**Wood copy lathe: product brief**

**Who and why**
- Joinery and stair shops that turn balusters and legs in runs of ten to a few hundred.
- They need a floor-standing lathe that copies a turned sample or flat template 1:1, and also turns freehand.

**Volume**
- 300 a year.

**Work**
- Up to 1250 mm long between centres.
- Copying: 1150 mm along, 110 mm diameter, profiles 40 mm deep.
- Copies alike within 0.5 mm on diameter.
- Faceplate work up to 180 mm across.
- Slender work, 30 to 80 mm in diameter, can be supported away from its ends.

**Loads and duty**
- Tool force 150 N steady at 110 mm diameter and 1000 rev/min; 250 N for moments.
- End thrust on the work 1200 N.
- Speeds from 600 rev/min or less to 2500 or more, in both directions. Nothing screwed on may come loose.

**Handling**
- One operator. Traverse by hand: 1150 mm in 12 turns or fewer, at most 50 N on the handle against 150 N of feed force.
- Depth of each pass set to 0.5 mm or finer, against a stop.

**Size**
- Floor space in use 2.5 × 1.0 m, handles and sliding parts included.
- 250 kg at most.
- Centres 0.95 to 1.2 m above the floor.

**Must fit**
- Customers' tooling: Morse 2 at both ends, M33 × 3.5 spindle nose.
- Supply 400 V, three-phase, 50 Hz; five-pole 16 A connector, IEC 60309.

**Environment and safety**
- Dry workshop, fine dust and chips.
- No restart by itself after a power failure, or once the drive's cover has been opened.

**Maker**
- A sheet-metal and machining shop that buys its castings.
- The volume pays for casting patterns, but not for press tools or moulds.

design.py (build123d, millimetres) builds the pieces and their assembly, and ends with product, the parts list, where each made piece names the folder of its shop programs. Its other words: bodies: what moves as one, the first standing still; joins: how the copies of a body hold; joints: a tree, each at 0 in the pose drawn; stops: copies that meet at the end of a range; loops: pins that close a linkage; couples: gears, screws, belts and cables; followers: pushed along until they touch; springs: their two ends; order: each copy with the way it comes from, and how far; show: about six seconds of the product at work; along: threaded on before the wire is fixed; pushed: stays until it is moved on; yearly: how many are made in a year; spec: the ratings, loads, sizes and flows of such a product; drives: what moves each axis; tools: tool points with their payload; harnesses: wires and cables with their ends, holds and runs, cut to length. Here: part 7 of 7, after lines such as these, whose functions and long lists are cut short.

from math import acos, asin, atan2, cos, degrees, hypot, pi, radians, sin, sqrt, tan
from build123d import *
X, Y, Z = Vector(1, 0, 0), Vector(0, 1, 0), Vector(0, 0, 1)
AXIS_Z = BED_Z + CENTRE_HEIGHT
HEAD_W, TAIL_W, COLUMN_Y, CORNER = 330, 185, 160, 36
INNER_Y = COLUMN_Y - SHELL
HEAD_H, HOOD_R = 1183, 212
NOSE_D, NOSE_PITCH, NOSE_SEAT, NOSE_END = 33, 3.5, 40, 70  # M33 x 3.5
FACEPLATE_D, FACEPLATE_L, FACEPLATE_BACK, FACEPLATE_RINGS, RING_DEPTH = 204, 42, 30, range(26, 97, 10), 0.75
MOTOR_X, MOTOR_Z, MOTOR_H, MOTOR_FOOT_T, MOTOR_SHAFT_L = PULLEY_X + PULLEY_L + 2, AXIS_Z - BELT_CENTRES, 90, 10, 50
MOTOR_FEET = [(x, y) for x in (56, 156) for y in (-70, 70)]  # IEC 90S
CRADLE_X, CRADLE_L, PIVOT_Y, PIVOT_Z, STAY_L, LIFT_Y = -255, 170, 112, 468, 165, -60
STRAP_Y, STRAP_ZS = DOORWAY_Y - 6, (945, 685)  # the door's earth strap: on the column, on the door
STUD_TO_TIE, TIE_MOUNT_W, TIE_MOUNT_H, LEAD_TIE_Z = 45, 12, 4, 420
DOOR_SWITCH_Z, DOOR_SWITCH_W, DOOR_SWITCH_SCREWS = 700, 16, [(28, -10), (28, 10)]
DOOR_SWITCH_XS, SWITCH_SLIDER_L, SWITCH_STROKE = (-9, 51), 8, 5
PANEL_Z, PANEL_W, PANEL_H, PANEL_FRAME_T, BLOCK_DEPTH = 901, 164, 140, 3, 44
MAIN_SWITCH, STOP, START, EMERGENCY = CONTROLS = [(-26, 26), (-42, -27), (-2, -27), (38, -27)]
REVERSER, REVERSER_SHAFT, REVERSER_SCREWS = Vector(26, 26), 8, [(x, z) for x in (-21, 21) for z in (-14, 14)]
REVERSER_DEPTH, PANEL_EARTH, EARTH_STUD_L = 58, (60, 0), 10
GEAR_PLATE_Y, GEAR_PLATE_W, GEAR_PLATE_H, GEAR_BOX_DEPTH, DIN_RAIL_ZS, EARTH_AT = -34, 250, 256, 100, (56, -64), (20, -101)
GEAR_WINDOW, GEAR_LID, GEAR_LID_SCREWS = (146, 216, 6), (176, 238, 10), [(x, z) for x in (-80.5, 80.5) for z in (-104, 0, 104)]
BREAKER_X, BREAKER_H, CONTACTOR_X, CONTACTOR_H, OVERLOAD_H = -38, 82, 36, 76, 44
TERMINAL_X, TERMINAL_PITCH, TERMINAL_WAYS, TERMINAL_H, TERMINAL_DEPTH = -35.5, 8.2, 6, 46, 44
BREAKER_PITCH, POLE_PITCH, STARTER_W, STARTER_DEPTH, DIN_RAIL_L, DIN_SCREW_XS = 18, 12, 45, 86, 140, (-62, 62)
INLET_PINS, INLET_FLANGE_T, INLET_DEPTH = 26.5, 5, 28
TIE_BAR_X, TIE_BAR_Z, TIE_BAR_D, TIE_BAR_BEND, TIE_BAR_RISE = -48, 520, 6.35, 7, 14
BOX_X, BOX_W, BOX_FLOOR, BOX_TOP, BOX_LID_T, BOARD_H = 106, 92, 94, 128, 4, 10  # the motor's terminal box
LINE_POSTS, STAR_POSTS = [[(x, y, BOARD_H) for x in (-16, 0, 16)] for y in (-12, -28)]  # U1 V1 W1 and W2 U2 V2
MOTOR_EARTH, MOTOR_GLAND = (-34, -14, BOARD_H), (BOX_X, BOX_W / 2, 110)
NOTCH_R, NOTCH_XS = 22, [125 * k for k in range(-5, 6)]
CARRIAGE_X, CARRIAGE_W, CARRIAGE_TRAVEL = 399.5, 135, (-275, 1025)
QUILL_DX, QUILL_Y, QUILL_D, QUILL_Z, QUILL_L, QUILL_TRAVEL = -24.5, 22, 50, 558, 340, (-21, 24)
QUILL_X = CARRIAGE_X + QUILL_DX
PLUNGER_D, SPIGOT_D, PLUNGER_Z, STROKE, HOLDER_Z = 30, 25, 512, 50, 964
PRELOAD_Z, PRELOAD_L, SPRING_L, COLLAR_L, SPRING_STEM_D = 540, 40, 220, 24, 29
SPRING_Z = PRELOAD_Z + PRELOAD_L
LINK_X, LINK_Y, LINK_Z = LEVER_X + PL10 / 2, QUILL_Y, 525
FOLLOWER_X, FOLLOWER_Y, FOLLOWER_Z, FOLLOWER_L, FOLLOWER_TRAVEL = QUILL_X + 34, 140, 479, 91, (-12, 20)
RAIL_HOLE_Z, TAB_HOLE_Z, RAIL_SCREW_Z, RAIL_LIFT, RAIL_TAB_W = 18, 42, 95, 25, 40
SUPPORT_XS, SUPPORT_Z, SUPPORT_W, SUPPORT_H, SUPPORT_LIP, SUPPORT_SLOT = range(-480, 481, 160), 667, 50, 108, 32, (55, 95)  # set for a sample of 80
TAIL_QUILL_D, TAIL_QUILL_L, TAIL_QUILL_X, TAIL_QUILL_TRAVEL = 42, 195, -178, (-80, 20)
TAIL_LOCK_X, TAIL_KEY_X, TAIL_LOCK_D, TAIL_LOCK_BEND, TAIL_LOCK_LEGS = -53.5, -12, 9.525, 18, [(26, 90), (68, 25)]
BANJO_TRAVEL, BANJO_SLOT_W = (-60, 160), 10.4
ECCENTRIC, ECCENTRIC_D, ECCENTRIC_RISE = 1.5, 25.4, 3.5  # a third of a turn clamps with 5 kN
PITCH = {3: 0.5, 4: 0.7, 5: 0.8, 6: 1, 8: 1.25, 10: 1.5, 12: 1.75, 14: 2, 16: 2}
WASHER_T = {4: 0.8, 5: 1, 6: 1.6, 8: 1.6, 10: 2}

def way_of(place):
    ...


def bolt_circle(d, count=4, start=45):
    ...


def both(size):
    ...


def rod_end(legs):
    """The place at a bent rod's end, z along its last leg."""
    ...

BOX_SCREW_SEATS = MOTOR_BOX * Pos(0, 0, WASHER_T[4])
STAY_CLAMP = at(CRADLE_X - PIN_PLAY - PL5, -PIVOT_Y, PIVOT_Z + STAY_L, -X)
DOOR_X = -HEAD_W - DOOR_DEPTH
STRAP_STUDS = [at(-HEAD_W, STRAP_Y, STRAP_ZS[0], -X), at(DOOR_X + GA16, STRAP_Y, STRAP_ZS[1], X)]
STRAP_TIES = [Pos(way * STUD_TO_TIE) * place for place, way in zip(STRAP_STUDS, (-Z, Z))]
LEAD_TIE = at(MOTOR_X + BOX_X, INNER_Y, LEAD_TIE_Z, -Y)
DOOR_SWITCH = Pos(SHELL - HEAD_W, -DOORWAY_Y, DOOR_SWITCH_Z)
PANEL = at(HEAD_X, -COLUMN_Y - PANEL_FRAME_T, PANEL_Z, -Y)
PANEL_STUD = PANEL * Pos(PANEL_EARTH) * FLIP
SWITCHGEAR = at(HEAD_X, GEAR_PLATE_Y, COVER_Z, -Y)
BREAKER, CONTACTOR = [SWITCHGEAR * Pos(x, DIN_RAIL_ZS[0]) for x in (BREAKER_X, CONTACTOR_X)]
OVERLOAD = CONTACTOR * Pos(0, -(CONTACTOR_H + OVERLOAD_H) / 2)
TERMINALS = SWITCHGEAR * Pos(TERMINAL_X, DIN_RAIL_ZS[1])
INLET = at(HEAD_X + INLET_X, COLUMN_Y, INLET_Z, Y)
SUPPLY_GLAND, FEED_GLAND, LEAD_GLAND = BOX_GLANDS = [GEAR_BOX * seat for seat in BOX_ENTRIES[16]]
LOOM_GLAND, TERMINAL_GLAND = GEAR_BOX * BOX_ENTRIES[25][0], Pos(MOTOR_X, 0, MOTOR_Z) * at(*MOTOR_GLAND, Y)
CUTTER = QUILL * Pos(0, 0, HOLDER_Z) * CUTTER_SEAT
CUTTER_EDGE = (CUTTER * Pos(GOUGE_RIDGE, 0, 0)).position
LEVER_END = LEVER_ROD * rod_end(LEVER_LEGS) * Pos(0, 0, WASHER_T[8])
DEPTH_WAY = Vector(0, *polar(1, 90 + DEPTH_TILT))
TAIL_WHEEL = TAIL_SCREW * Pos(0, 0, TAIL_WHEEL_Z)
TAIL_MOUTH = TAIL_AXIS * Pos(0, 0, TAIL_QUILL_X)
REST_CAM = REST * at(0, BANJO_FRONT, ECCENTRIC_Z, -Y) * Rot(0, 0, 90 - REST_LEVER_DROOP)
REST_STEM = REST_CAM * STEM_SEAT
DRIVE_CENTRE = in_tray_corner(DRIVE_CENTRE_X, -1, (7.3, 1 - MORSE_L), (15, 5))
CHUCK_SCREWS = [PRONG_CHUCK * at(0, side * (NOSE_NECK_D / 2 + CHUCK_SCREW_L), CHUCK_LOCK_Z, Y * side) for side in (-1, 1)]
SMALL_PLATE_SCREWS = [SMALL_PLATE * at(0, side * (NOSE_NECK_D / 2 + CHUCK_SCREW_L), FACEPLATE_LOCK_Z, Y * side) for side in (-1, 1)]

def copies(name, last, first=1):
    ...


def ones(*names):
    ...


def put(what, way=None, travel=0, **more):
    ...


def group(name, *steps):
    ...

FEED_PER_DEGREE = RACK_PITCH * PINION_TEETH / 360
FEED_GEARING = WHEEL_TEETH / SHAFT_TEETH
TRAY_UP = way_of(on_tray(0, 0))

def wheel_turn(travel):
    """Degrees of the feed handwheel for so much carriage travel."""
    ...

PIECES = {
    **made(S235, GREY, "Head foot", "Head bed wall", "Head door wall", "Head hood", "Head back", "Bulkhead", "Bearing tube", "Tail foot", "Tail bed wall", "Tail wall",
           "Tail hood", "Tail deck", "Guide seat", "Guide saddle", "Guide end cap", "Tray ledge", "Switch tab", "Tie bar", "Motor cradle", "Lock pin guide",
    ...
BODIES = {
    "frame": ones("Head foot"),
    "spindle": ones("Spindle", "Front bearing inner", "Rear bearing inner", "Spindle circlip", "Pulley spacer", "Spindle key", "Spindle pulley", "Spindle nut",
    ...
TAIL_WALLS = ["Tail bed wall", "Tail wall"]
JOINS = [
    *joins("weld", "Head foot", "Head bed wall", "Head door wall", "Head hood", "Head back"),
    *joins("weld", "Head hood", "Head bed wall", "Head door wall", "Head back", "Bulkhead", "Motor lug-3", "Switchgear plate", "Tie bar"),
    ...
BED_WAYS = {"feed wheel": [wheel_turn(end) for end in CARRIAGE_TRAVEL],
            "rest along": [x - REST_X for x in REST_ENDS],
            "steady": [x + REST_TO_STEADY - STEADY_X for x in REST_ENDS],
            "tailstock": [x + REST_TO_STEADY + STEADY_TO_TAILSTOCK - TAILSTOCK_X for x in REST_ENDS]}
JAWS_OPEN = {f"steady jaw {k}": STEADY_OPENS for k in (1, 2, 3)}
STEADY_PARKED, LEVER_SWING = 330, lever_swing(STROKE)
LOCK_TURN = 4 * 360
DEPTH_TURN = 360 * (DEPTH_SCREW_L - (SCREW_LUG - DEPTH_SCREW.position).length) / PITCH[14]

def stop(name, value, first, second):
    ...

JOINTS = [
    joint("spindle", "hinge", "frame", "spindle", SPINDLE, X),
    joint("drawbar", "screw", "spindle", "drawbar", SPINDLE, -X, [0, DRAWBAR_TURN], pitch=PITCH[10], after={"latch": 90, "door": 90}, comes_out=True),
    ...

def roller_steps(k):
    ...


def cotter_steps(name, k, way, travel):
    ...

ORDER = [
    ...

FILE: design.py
    group("tail column", put("Tail foot"), put(TAIL_WALLS, Z, 30), put("Tail deck", Z, 80), put("Tail hood-1", -Y, 60), put("Tail hood-2", Y, 60),
          put("Tray ledge-2", -X, 20)),
    put("@tail column", -Z, 80), put(copies("Saddle screw", 2), Z, 110),
    # Copy unit
    put("Plunger bracket", -Z, 35), *cotter_steps("Small cotter", 2, -Y, 40),
    put("Holder key", -Y, 10), put("Tool holder", Z, 35), *cotter_steps("Small cotter", 1, X, 40),
    put("Cutter", way_of(CUTTER), 60), put(copies("Cutter screw", 2), CUTTER.x_axis.direction, 20),
    group("lever", put("Lever plate"), put("Lever rod", -Y, 20), put("Stop bar", -Z, 20),
          *[put(f"Lever {name}", way_of(LEVER_END), 20) for name in ("washer", "stem", "grip")], put("Link", X, 10), put("Link pin-1", X, 20)),
    put("@lever", -X, 110), put("Lever pin", -X, 40), put("Lever pin nut", X, 20), put("Link pin-2", -X, 25),
    put("Depth screw", DEPTH_WAY, 40), put("Depth knob", DEPTH_WAY, 20),
    group("follower", put("Follower barrel"), put("Follower arm", -Y, 20), put("Follower screw", -Z, 70), put("Follower clip", Y, 35), put("Follower ram", Z, 75),
          put("Follower key screw", Y, 15), put("Follower finger", Y, 20), put("Finger spacer", Y, 20), put("Finger screw", Y, 30)),
    put("@follower", X, 30), put(copies("Follower arm screw", 4), X, 25),
    # Pattern rail
    put(copies("Knob bracket", 2), Y, 20), put(copies("Knob bracket screw", 4), Y, 70), put(copies("Rail spacer", 4), Y, 10),
    group("pattern rail", put("Pattern rail"), put(copies("Rail nut", 2), Y, 20), put(["Head pattern holder", "Tail pattern holder"], -Y, 20),
          put(copies("Sample support", len(SUPPORT_XS)), Y, 50), put(copies("Sample support washer", len(SUPPORT_XS)), Y, 20),
          put(copies("Sample support screw", len(SUPPORT_XS)), Y, 25),
          put(copies("Pattern holder screw", 4), Y, 20), put(copies("Pattern arm", 2), -Y, 20), put(copies("Pattern arm screw", 4), -Y, 25),
          put("Pattern centre-1", X, 40), put("Pattern centre-2", -X, 40), put("Pattern centre nut-1", -X, 20), put("Pattern centre nut-2", X, 20)),
    put("@pattern rail", Y, 60), put(copies("Rail washer", 4), Y, 10), put(copies("Rail screw", 4), Y, 70),
    put(copies("Knob stop nut", 2), path=[[0, 0, -12], [0, 40, 0]]), put(copies("Rail knob", 2), Z, 100),
    # Tailstock
    group("tail quill", put("Tail quill"), put("Tail feed nut", X, 35), put("Tail feed screw", X, 60)),
    group("tailstock", put("Tailstock base"), put("Tailstock pad", -Z, 10), put(copies("Tailstock end", 2), Z, 20), put("Tail barrel", X, 190),
          put("Tailstock wrap", Vector(0, -1, 1).normalized(), 30), put([*copies("Guide jaw", 2), "Middle shoe"], -Z, 10),
          put(["Tail jaw screw-1", "Tail jaw screw-3"], Z, 30), put(["Tail jaw screw-2", "Tail jaw screw-4", *copies("Shoe screw", 2)], path=[[0, 0, 30], [0, 200, 0]]),
          put("@tail quill", X, 290), put(["Tail key screw", "Quill oiler-2"], Y, 25), put("Tail thrust bearing", X, 50),
          put("Tail cap", X, 50), put(copies("Tail cap screw", 4), X, 25), put("Tail collar", X, 40),
          put(["Tail handwheel", "Tail handwheel bush"], X, 30), put("Handwheel pin", -TAIL_WHEEL.x_axis.direction, 35),
          put(["Tail crank pin", "Tail crank grip"], X, 20), put("Tail lock pad", Z, 30), put("Tail lock lever", Z, 25),
          put("Tail lock grip", way_of(rod_end(TAIL_LOCK_LEGS)), 20), put(["Live centre", "Live centre point"], -X, 75)),
    put("Bed clamp-1", path=[[-200, 0, 0], [0, 0, -60]]), put("Clamp stud-1", Z, 30), put("@tailstock", Z, 60), put("Clamp washer-1", Z, 20), put("Tail clamp nut", Z, 20),
    # Rests
    group("rest base", put("Rest base"), put("Post socket", Z, 20), put("Post lock boss", X, 20),
          put("Rest base plug-1", -Y, 20), put("Draw eye", Y, 220), put("Rest base plug-2", Y, 20),
          put("Eccentric shaft", path=[[0, 0, -ECCENTRIC], [0, 470, 0]]), put("Eccentric bush-1", -Y, 35), put("Eccentric bush-2", Y, 15),
          group("rest lever", put("Eccentric hub"), put("Rest lever stem", way_of(REST_STEM), 20), put("Rest lever grip", way_of(REST_STEM), 20)),
          put("Eccentric key", REST_CAM.x_axis.direction, 10), put("@rest lever", -Y, 30), put("Handwheel washer-2", -Y, 10), put("Eccentric screw", -Y, 20)),
    put("@rest base", Z, 30), put("Draw stud", -Z, 30), put("Rest clamp", -Z, 80), put("Clamp washer-3", -Z, 45), put("Rest wing nut", -Z, 45),
    group("tool rest", put("Rest post"), put("Tool rest", Z, 20)), put("@tool rest", Z, 80), put("Post lock lever", X, 25),
    group("steady", put("Steady frame"), put("Guide jaw-3", -Z, 10), put(copies("Steady jaw screw", 2), Z, 25),
          *[step for k in (1, 2, 3) for step in (group(f"steady jaw {k}", put(f"Steady slide-{k}"), *roller_steps(k + 4)), put(f"@steady jaw {k}", -X, 35))],
          put(copies("Steady slide washer", 3), -X, 10), put(copies("Steady slide screw", 3), -X, 25)),
    put("@steady", Z, 40), group("steady clamp", put("Bed clamp-2"), put("Clamp stud-2", Z, 30)), put("@steady clamp", -Z, 130),
    put("Clamp washer-2", Z, 20), put("Steady clamp lever", Z, 20),
    # Switchgear, while the column is still empty
    *[put(name, path=[list(way_of(place) * 15), [0, 40 - place.position.Y, 0], [0, 0, MOTOR_Z - place.position.Z], [-HEAD_W, 0, 0]])
      for name, place in zip([*copies("Cable gland", 3), "Loom gland"], [*BOX_GLANDS, LOOM_GLAND])],
    put("Gland nut-1", path=[[0, 0, 30], [0, -150, 0]]), put("Gland nut-3", path=[[0, -15, 0], [0, 0, 30], [0, -150, 0]]),
    put(["Gland nut-2", "Loom gland nut"], path=[[0, 0, -30], [-60, 0, 0], [0, -150, 0]]),
    put(copies("DIN rail", 2), -Y, 140), put(copies("DIN rail screw", 4), -Y, 150), put("Earth washer", -Y, 140), put("Earth screw", -Y, 150),
    put("Circuit breaker", -Y, 140), put(["Contactor", "Overload relay"], -Y, 140), put("Terminal block", -Y, 140),
    put("Supply inlet", Y, 40), put(copies("Inlet screw", 4), Y, 20), put("Tie mount-3", path=[[0, -INNER_Y, 0], [0, 0, 150], [-HEAD_W, 0, 0]]),
    # Drive. The motor gets its lead and its lid on the bench.
    put("Pulley spacer", -X, 95), put("Spindle key", Y, 10), put("Spindle pulley", -X, 80), put("Spindle tab washer", -X, 20), put("Spindle nut", -X, 20),
    group("cradle", put("Motor cradle"), put("Lift stem", -X, 20), put("Lift stem nut", X, 15), put("Lift grip", -X, 20)),
    put("@cradle", turn={"at": [CRADLE_X, PIVOT_Y + 38, PIVOT_Z + 17], "axis": [-1, 0, 0], "angle": 55}, path=[[0, -55, 0], [-300, 0, 0]]),
    *[put(f"Pivot screw-{k}", path=[[x, 0, 0], [0, -PIVOT_Y, 60], [-330, 0, 0]]) for k, x in enumerate(both(25), 1)],
    *[put(name, path=[[-25, 0, 0], [0, 0, 30], [0, 70, 0], [-100, 0, 0]]) for name in ("Motor stay", "Pivot screw-3", "Stay washer", "Stay clamp screw")],
    put("Pivot nut", path=[[15, 0, 0], [0, 0, -30], [-60, 120, 0], [0, 0, 50], [-80, 0, 0]]),
    group("motor", put(["Motor case", "Motor shaft", "Motor terminal board", "Star link"]),
          put("Motor key", Y, 10), put("Motor pulley", -X, 60), put("Pulley set screw", Y, 35),
          put("Cable gland-4", Y, 20), put(copies("Motor terminal washer", 4), Z, 30), put([*copies("Motor terminal screw", 6), "Motor earth screw"], Z, 35),
          put("Terminal lid", Z, 20), put(copies("Terminal lid screw", 4), Z, 20)),
    put("@motor", -X, 330), put(copies("Motor washer", 4), path=[[0, 0, 2], [-250, 0, 0]]), put(copies("Motor bolt", 4), path=[[0, 0, 26], [-250, 0, 0]]),
    *[put(f"Motor nut-{k}", path=[[0, 0, -55], [-x - 25, -y, 0], [0, 0, 50], [-80, 0, 0]]) for k, (x, y) in enumerate(MOTOR_FEET, 1)], put("V belt", in_place="wound"),
    put("Faceplate", X, 40), put("Faceplate set screw-1", -Z, 30), put("Faceplate set screw-2", Z, 30), put("Centre pin", X, 85), put("Drawbar", -X, 380),
    # Controls and covers
    put(["Door switch", "Door switch plunger"], -X, 70), put(copies("Door switch screw", 2), Y, 25),
    put("Switchgear gasket", -Y, 50), put("Switchgear lid", -Y, 50), put(copies("Switchgear lid screw", len(GEAR_LID_SCREWS)), -Y, 50),
    group("panel", put("Control panel"), put("Panel earth stud", Y, 15), put("Panel earth screw", Y, 15),
          put("Reversing switch", Y, 20), put(copies("Reversing switch screw", 4), -Y, 15), put("Reversing knob", -Y, 30),
          put(["Main switch bezel", "Main switch knob"], -Y, 25),
          *[put([f"{name} bezel", f"{name} button"], -Y, 25) for name in ("Stop", "Start", "Emergency stop")],
          put(["Main switch", "Stop contact", "Start contact", "Emergency stop contact"], Y, 20)),
    put("Panel frame", -Y, 10), put("@panel", -Y, 60), put(copies("Panel screw", 4), -Y, 20),
    put("Louvred cover", -Y, 20), put(copies("Earth washer", 5, 2), -Y, 10), put(copies("Cover screw", 4), -Y, 20),
    group("door", put("Belt door"), put(["Door rim", "Door earth stud-2"], X, 25), put(copies("Hinge socket", 2), Y, 15), put("Door earth screw-2", X, 15),
          put(["Latch body", "Latch knob"], -X, 35), put("Latch nut", X, 30), put("Latch cam", X, 10), put("Latch screw", X, 15), put("Tie mount-2", X, 25)),
    put("Tie mount-1", -X, 15), put("Door earth screw-1", -X, 15), put("Switch tongue", -X, 30), put("@door", path=[[0, 0, 22], [-60, 0, 0]]),
    put(copies("Tongue screw", 2), -X, 15),
    # Tray
    group("tray", put("Tool tray"), put(copies("Notch trim", len(NOTCH_XS)), TRAY_UP, 30)), put("@tray", Z, 70),
    *[put(copies(name, 4), path=[list(TRAY_UP * 20), [0, -400, 120]]) for name in ("Tray washer", "Tray screw")],
    group("drill chuck", put(["Drill chuck", "Drill chuck sleeve"]), put("Chuck arbor", X, 35)), put("@drill chuck", Z, 90),
    group("prong chuck", put("Prong chuck"), *[put(f"Chuck set screw-{k}", way_of(place), 15) for k, place in enumerate(CHUCK_SCREWS, 1)]), put("@prong chuck", Z, 90),
    group("small faceplate", put("Small faceplate"), *[put(f"Small faceplate screw-{k}", way_of(place), 15) for k, place in enumerate(SMALL_PLATE_SCREWS, 1)]),
    put("@small faceplate", Z, 90),
    put(["Tommy pin", "Hex key", "Drive centre", "Blunt finger", *copies("Template screw", 2), "Spanner", "Chuck key"], Z, 90),
]


def point(place, *shift):
    return [round(v, 2) for v in (place * Pos(*shift)).position]


def screw_terminals(copy, place, out, pins):
    """Ferrules in a device's terminals, which lie at pins from its place."""
    middle = sum((Vector(p) for p in pins.values()), Vector()) / len(pins)
    return {"on": ones(copy)[0], "by": "ferrule", "at": point(place, middle), "out": list(out), "pins": {name: point(place, *p) for name, p in pins.items()}}


def row(names, pitch, y, z):
    """Terminals side by side; a dash stands for one that another harness takes."""
    names = names.split()
    return {name: (pitch * (k - (len(names) - 1) / 2), y, z) for k, name in enumerate(names) if name != "-"}


def block_terminals(names, side):
    return screw_terminals("Terminal block", TERMINALS, Z * side, row(names, TERMINAL_PITCH, side * TERMINAL_H / 2, 20))


def phases(nets, first, second):
    return [[net, a, b, f"1.5 mm2 {colour}", MOTOR_AMPS] for net, a, b, colour in zip(nets.split(), first.split(), second.split(), PHASE_COLOURS)]


def panel_terminals(copy, device, pins, depth=BLOCK_DEPTH):
    return screw_terminals(copy, PANEL * Pos(device) * Pos(0, 0, -depth), Y, pins)


MOTOR_AMPS, PHASE_COLOURS, EARTH_WIRE = 2.8, ("brown", "black", "grey"), "1.5 mm2 green-yellow"
THREE_POLES = {**row("1 3 5", 9, -8, 0), **row("2 4 6", 9, 8, 0)}
FIVE_POLES = {name: (u, v, -INLET_DEPTH) for name, (u, v) in zip(("PE", "L1", "L2", "L3", "N"), bolt_circle(INLET_PINS, 5, 90))}
LOOM_X, LOOM_Y, LOOM_TIES = TIE_BAR_X, TIE_BAR_RISE + 10.5 - INNER_Y, (60, 220, 310)
FEED_CABLE_X, FEED_CABLE_Y, FEED_TIES = TIE_BAR_X - 7.5, TIE_BAR_RISE - 2 - INNER_Y, (25, 180, 285)

# Supply: 3 x 400 V, neutral and earth, 50 Hz, fused at 10 A, from the inlet at the rear to the terminals
# The main switch comes first, by a sheathed cable of its own: with it off, nothing else is live behind the terminals.
# Motor, 2.8 A: main switch, reversing switch, breaker, contactor K1, overload relay F1, motor lead, motor in star.
# Earth: from the terminals to the column, the motor and the control panel, from the column along the hinge to the door, and by serrated washers to the louvred cover.
# Control, 230 V, 0.1 A: K1's pole 1, F1 95-96, stop, emergency stop, start (held by K1 13-14), door switch, coil K1, neutral.
# It is fed through the reversing switch, so K1 drops out at 0, and only start runs the motor again.
HARNESSES = [
    {"name": "Supply", "after": "Terminal block-1",
     "ends": {"inlet": screw_terminals("Supply inlet", INLET, -Y, FIVE_POLES),
              "x1": block_terminals("L1 L2 L3 N PE -", -1)},
     "holds": {"gland": {"by": "Cable gland-1", "at": point(SUPPLY_GLAND, 0, 0, 10), "along": [0, 0, 1]}},
     "runs": [["inlet", 365, point(INLET, 0, 80, -120), point(SUPPLY_GLAND, 0, -45, 70), "gland", 48, "x1"]],
     "cables": [{"kind": "5x1.5 cable", "d": 8.8, "from": "inlet", "to": "x1",
                 "cores": [*[[net, net, net, colour, MOTOR_AMPS] for net, colour in zip(("L1", "L2", "L3"), PHASE_COLOURS)],
                           ["N", "N", "N", "blue", 0.1], ["PE", "PE", "PE", "green-yellow", 0]]}]},
    {"name": "Frame earth", "after": "Terminal block-1",
     "ends": {"x1": block_terminals("- - - - - PE", -1),
              "stud": {"on": "Earth screw-1", "by": "ring M5", "at": point(SWITCHGEAR, *EARTH_AT, WASHER_T[5]), "out": [-1, 0, 0], "row": [0, -1, 0]}},
     "runs": [["x1", 38, "stud"]],
     "wires": [["PE", "x1.PE", "stud.1", EARTH_WIRE]]},
    {"name": "Door earth", "after": "Door earth screw-1",
     "ends": {name: {"on": f"Door earth screw-{k}", "by": "ring M4", "at": point(place, 0, 0, EARTH_STUD_L), "out": list(out), "row": list(way_of(place))}
              for k, (name, place, out) in enumerate(zip(("column", "door"), STRAP_STUDS, (-Z, Z)), 1)},
     "holds": {f"tie {k}": {"tie": f"Tie mount-{k}", "at": point(place, 0, 0, TIE_MOUNT_H + 1.6), "along": [0, 0, -1]} for k, place in enumerate(STRAP_TIES, 1)},
     "runs": [["column", 36, "tie 1", 185, [DOOR_X + 10, STRAP_Y - 25, sum(STRAP_ZS) / 2], "tie 2", 40, "door"]],
     "wires": [["PE", "column.1", "door.1", f"{EARTH_WIRE} flex"]]},
    {"name": "Main switch feed", "after": "Terminal block-1",
     "ends": {"x1": block_terminals("L1 L2 L3 - - -", 1),
              "main": panel_terminals("Main switch", MAIN_SWITCH, row("1 3 5", 9, 12, 0))},
     "holds": {"gland": {"by": "Cable gland-2", "at": point(FEED_GLAND, 0, 0, 10), "along": [0, 0, 1]},
               **{f"tie {k}": {"tie": "Tie bar-1", "at": [FEED_CABLE_X, FEED_CABLE_Y, TIE_BAR_Z + z], "along": [0, 0, 1]} for k, z in enumerate(FEED_TIES, 1)}},
     "runs": [["x1", 390, [-205, -100, 285], [-130, -116, 245], [-68, -117, 300], "gland", 122, "tie 1", 157, "tie 2", 107, "tie 3",
               420, [-60, -115, 945], [-125, -45, 975], [-185, -55, 950], "main"]],
     "cables": [{"kind": "3x1.5 cable", "d": 8.6, "from": "x1", "to": "main",
                 "cores": [[net, net, pin, colour, MOTOR_AMPS] for net, pin, colour in zip(("L1", "L2", "L3"), "135", PHASE_COLOURS)]}]},
    {"name": "Main loom", "after": "Terminal block-1",

     "ends": {"x1": block_terminals("- - - N PE -", 1),
              "feed": screw_terminals("Circuit breaker", BREAKER, -Z, row("2 4 6", BREAKER_PITCH, -BREAKER_H / 2, 35)),
              "q1": screw_terminals("Circuit breaker", BREAKER, Z, row("1 3 5", BREAKER_PITCH, BREAKER_H / 2, 35)),
              "poles": screw_terminals("Contactor", CONTACTOR, Z, row("1 3 5", POLE_PITCH, CONTACTOR_H / 2, 20)),
              "k1": screw_terminals("Contactor", CONTACTOR, Z, row("A1 A2 13 14", 8, CONTACTOR_H / 2, 48)),
              "f1": screw_terminals("Overload relay", OVERLOAD, -Z, row("95 96", POLE_PITCH, -OVERLOAD_H / 2, 52)),
              "main": panel_terminals("Main switch", MAIN_SWITCH, row("2 4 6", 9, -12, 0)),
              "reverser": panel_terminals("Reversing switch", REVERSER, THREE_POLES, REVERSER_DEPTH),
              "panel earth": {"on": "Panel earth screw-1", "by": "ring M4", "at": point(PANEL_STUD, 0, 0, EARTH_STUD_L), "out": [0, 0, -1], "row": [0, 1, 0]},
              "stop": panel_terminals("Stop contact", STOP, row("11 12", 12, 0, 0)),
              "start": panel_terminals("Start contact", START, row("13 14", 12, 0, 0)),
              "emergency": panel_terminals("Emergency stop contact", EMERGENCY, row("11 12", 12, 0, 0)),
              "door": screw_terminals("Door switch", DOOR_SWITCH, X, {pin: (DOOR_SWITCH_XS[1], DOOR_SWITCH_W / 2, z) for pin, z in (("11", -4), ("12", 4))})},
     "holds": {**{f"tie {k}": {"tie": "Tie bar-1", "at": [LOOM_X, LOOM_Y, TIE_BAR_Z + z], "along": [0, 0, 1]} for k, z in enumerate(LOOM_TIES, 1)},
               "gland": {"by": "Loom gland-1", "at": point(LOOM_GLAND, 0, 0, 10), "along": [0, 0, 1]},
               "starter fork": {"at": point(LOOM_GLAND, 0, 0, -60), "along": [0, 0, 1]},
               "terminal fork": {"at": [-95, -95, 240], "along": [-1, 0, 0]},
               "door fork": {"at": [LOOM_X, LOOM_Y + 4, 670], "along": [0, 0, 1]},
               "panel fork": {"at": [-80, -60, PANEL_Z], "along": [-1, 0, 0]}},
     "runs": [*[["terminal fork", length, end] for length, end in ((125, "x1"), (48, "f1"))], ["terminal fork", 150, [-155, -92, 245], [-185, -78, 272], "feed"],
              *[["starter fork", length, end] for length, end in ((85, "k1"), (95, "poles"))], ["starter fork", 180, [-100, -70, 408], [-170, -69, 411], "q1"],
              {"via": ["terminal fork", 135, "starter fork"], "cover": "spiral"},
              {"via": ["starter fork", 70, "gland", 162, "tie 1"], "cover": "shrink"},
              {"via": ["tie 1", 92, "door fork", 72, "tie 2", 92, "tie 3", 120, "panel fork"], "cover": "spiral"},
              *[["panel fork", length, end] for length, end in ((150, "main"), (90, "reverser"), (150, "stop"), (125, "start"), (85, "emergency"), (125, "panel earth"))],
              {"via": ["door fork", 290, [-120, -120, 715], [-230, -92, 708], "door"], "cover": "sleeve"}],
     "wires": [*phases("1L1 1L2 1L3", "main.2 main.4 main.6", "reverser.1 reverser.3 reverser.5"),
               *phases("2L1 2L2 2L3", "reverser.2 reverser.4 reverser.6", "feed.2 feed.4 feed.6"),
               *phases("3L1 3L2 3L3", "q1.1 q1.3 q1.5", "poles.1 poles.3 poles.5"),
               ["PE", "x1.PE", "panel earth.1", EARTH_WIRE],
               ["N", "x1.N", "k1.A2", "1 mm2 blue", 0.1],
               *[[net, a, b, "1 mm2 red", 0.1] for net, a, b in (
                   ("3L1", "poles.1", "f1.95"), ("C1", "f1.96", "stop.11"), ("C2", "stop.12", "emergency.11"), ("C3", "emergency.12", "start.13"), ("C3", "start.13", "k1.13"),
                   ("C4", "start.14", "k1.14"), ("C4", "k1.14", "door.11"), ("C5", "door.12", "k1.A1"))]]},
    {"name": "Motor lead", "after": "Motor earth screw-1",
     "ends": {"motor": {**screw_terminals("Motor case", BOX_SCREW_SEATS, Y, dict(zip("UVW", LINE_POSTS))), "by": "ring M4", "row": [0, 0, 1]},
              "motor earth": {"on": "Motor earth screw-1", "by": "ring M4", "at": point(BOX_SCREW_SEATS, *MOTOR_EARTH), "out": [0, 1, 0], "row": [0, 0, 1]},
              "f1": {**screw_terminals("Overload relay", OVERLOAD, -Z, row("2 4 6", POLE_PITCH, -OVERLOAD_H / 2, 30)), "after": "Motor nut-4"},
              "x1": {**block_terminals("- - - - - PE", 1), "after": "Motor nut-4"}},
     "holds": {"motor gland": {"by": "Cable gland-4", "at": point(TERMINAL_GLAND, 0, 0, 10), "along": [0, -1, 0]},
               "tie": {"tie": "Tie mount-3", "at": point(LEAD_TIE, 0, 0, TIE_MOUNT_H + 4.5), "along": [0, 0, 1], "after": "Motor nut-4"},
               "box gland": {"by": "Cable gland-3", "at": point(LEAD_GLAND, 0, 0, 10), "along": [0, 1, 0], "after": "Motor nut-4"}},
     "runs": [["f1", 95, "box gland"], ["x1", 140, [-160, -56, 255], [-145, -60, 205], "box gland"],
              {"via": ["box gland", 340, [-140, 100, 250], "tie", 335, [MOTOR_X + BOX_X, 125, 640], "motor gland"], "cover": "sleeve"},
              ["motor gland", 59, "motor"], ["motor gland", 75, "motor earth"]],
     "wires": [*phases("U V W", "f1.2 f1.4 f1.6", "motor.U motor.V motor.W"), ["PE", "x1.PE", "motor earth.1", EARTH_WIRE]]},
]

product = {
    "name": "Wood copy lathe",
    "yearly": 300,
    "pieces": PIECES,
    "bodies": BODIES,
    "joins": JOINS,
    "joints": JOINTS,
    "stops": [
        stop("carriage", CARRIAGE_TRAVEL[0], "Carriage left side", "Stop screw-1"), stop("carriage", CARRIAGE_TRAVEL[1], "Carriage right side", "Stop screw-2"),
        stop("lever", 0, "Stop bar", "Depth screw"), stop("plunger", STROKE, "Plunger", "Preload nut"),
        stop("depth screw", DEPTH_TURN, "Depth knob", "Depth screw lug"), stop("spindle lock", LOCK_TURN, "Spindle lock pin", "Spindle"),
        *[stop("copy quill", end, "Copy quill", "Quill lock screw") for end in QUILL_TRAVEL],
        *[stop("follower", end, "Follower ram", "Follower key screw") for end in FOLLOWER_TRAVEL],
        *[stop("pattern rail", end, "Pattern rail", "Rail screw") for end in both(RAIL_LIFT)],
        stop("tailstock", BED_WAYS["tailstock"][1], "Bed clamp", "Tail stop screw"),
        *[stop("tail quill", end, "Tail quill", "Tail key screw") for end in TAIL_QUILL_TRAVEL],
        *[stop("rest across", end, "Rest base", "Draw stud") for end in BANJO_TRAVEL],
    ],
    "loops": [
        {"between": ["link", "plunger"], "at": [LINK_X, LINK_Y, LINK_Z], "axis": [1, 0, 0]},
        {"between": ["stay", "frame"], "type": "slot", "at": list(STAY_CLAMP.position), "axis": [1, 0, 0], "along": [0, 0, 1]},
    ],
    "couples": [
        {"follows": "motor", "drive": "spindle", "between": ones("Motor pulley", "Spindle pulley"), "belt": "V belt-1"},  # on the 1000 rpm step only
        {"follows": "pinion", "drive": "feed wheel", "ratio": -FEED_GEARING, "between": ones("Shaft gear", "Wheel gear")},
        {"follows": "carriage", "drive": "pinion", "ratio": -FEED_PER_DEGREE, "between": ones("Rack", "Pinion shaft")},
        *[{"follows": f"roller {k}", "drive": "carriage", "between": [f"Roller outer-{k}", "Rear guide-1"], "friction": True} for k in range(1, 5)],
        {"follows": "follower", "drive": "follower screw", "ratio": PITCH[10] / 360, "between": ones("Follower ram", "Follower screw")},
        {"follows": "tail quill", "drive": "tail wheel", "ratio": PITCH[16] / 360, "left": True, "between": ones("Tail feed nut", "Tail feed screw")},
        {"follows": "pattern rail", "drive": "rail knob 1", "ratio": PITCH[8] / 360, "between": ["Rail nut-1", "Rail knob-1"]},
        {"follows": "rail knob 2", "drive": "pattern rail", "ratio": 360 / PITCH[8], "between": ["Rail knob-2", "Rail nut-2"]},  # each knob is turned by hand
    ],
    "followers": [{"joint": "door switch", "between": ones("Door switch plunger", "Switch tongue"), "toward": 1},
                  {"joint": "live centre", "between": ones("Live centre", "Tail feed screw"), "pushed": True}],
    "springs": [{"copy": "Plunger spring-1", "from": ["copy quill", [QUILL_X, QUILL_Y, SPRING_Z]], "to": ["plunger", [QUILL_X, QUILL_Y, SPRING_Z + SPRING_L]]}],
    # 7.5 N m at 1400 rpm, through the 1000 rpm belt step
    "drives": [{"joint": "spindle", "by": ones("Motor case", "Motor shaft"), "rated": 10.5, "peak": 23, "speed": 6000, "brake": False}],
    "tools": [{"on": "Faceplate-1", "at": [NOSE_SEAT + FACEPLATE_L, 0, AXIS_Z], "payload_kg": 20},
              {"on": "Cutter-1", "at": list(CUTTER_EDGE), "payload_kg": 0}],
    "order": ORDER,
    "harnesses": HARNESSES,
    "show": [
        {"move": {"rest lever": 20, "tail lock": 90, "main switch": 90, "reverser": 60, **JAWS_OPEN}, "seconds": 0.4},
        {"move": {"steady": STEADY_PARKED, "rest along": 560, "tailstock": 40, "tail wheel": 1440, "copy quill": 15, "lever": 28,
                  "feed wheel": wheel_turn(-180)}, "seconds": 1.3},
        {"move": {"rest lever": 0, "tail lock": 0, "start": 4}, "seconds": 0.3},
        *[{"move": {"start": 0, "spindle": 1080 * k, "feed wheel": wheel_turn(190 * k - 180), "lever": lever}, "seconds": 0.85, "steady": True}
          for k, lever in enumerate((4, 24, 2, 20, 0), 1)],
    ],
    "spec": {
        "volts": 400, "watts": 1100, "size": [2180, 630, HEAD_H],
        "grams": 230000,
        "mates": [["Spindle-1", "MT2 socket", [NOSE_END, 0, AXIS_Z], [1, 0, 0]], ["Spindle-1", "M33x3.5"],
                  ["Tail quill-1", "MT2 socket", list(TAIL_MOUTH.position), [-1, 0, 0]],
                  ["Centre pin-1", "MT2 shank"], ["Drive centre-1", "MT2 shank", list(DRIVE_CENTRE.position), list(-way_of(DRIVE_CENTRE))],
                  ["Spindle-1", "shaft seat 6208"], ["Bearing tube-1", "housing seat 6208"], ["Spindle-1", "keyed shaft 28"], ["Motor pulley-1", "keyed hub 24"],
                  ["Motor cradle-1", "IEC 90S base"], ["Control panel-1", "22 hole"]],
        "work": [{"drive": "feed wheel", "by": "hand", "out": "carriage", "travel": CARRIAGE_TRAVEL[1] - CARRIAGE_TRAVEL[0], "newtons": 200},
                 {"drive": "lever", "by": "arm", "out": "plunger", "travel": STROKE, "newtons": 0},  # it works against the plunger's spring alone
                 {"drive": "tail wheel", "by": "hand", "out": "tail quill", "travel": TAIL_QUILL_TRAVEL[1] - TAIL_QUILL_TRAVEL[0], "newtons": 1500}],
        "loads": [{"on": "Cutter-1", "newtons": 300, "way": [0, 1, 0]}, {"on": "Tool rest-1", "newtons": 300, "way": [0, 0, -1]},
                  {"on": "Tail quill-1", "newtons": 1500, "way": [1, 0, 0]}, {"joint": "spindle", "newton_metres": 21}],
    },
}
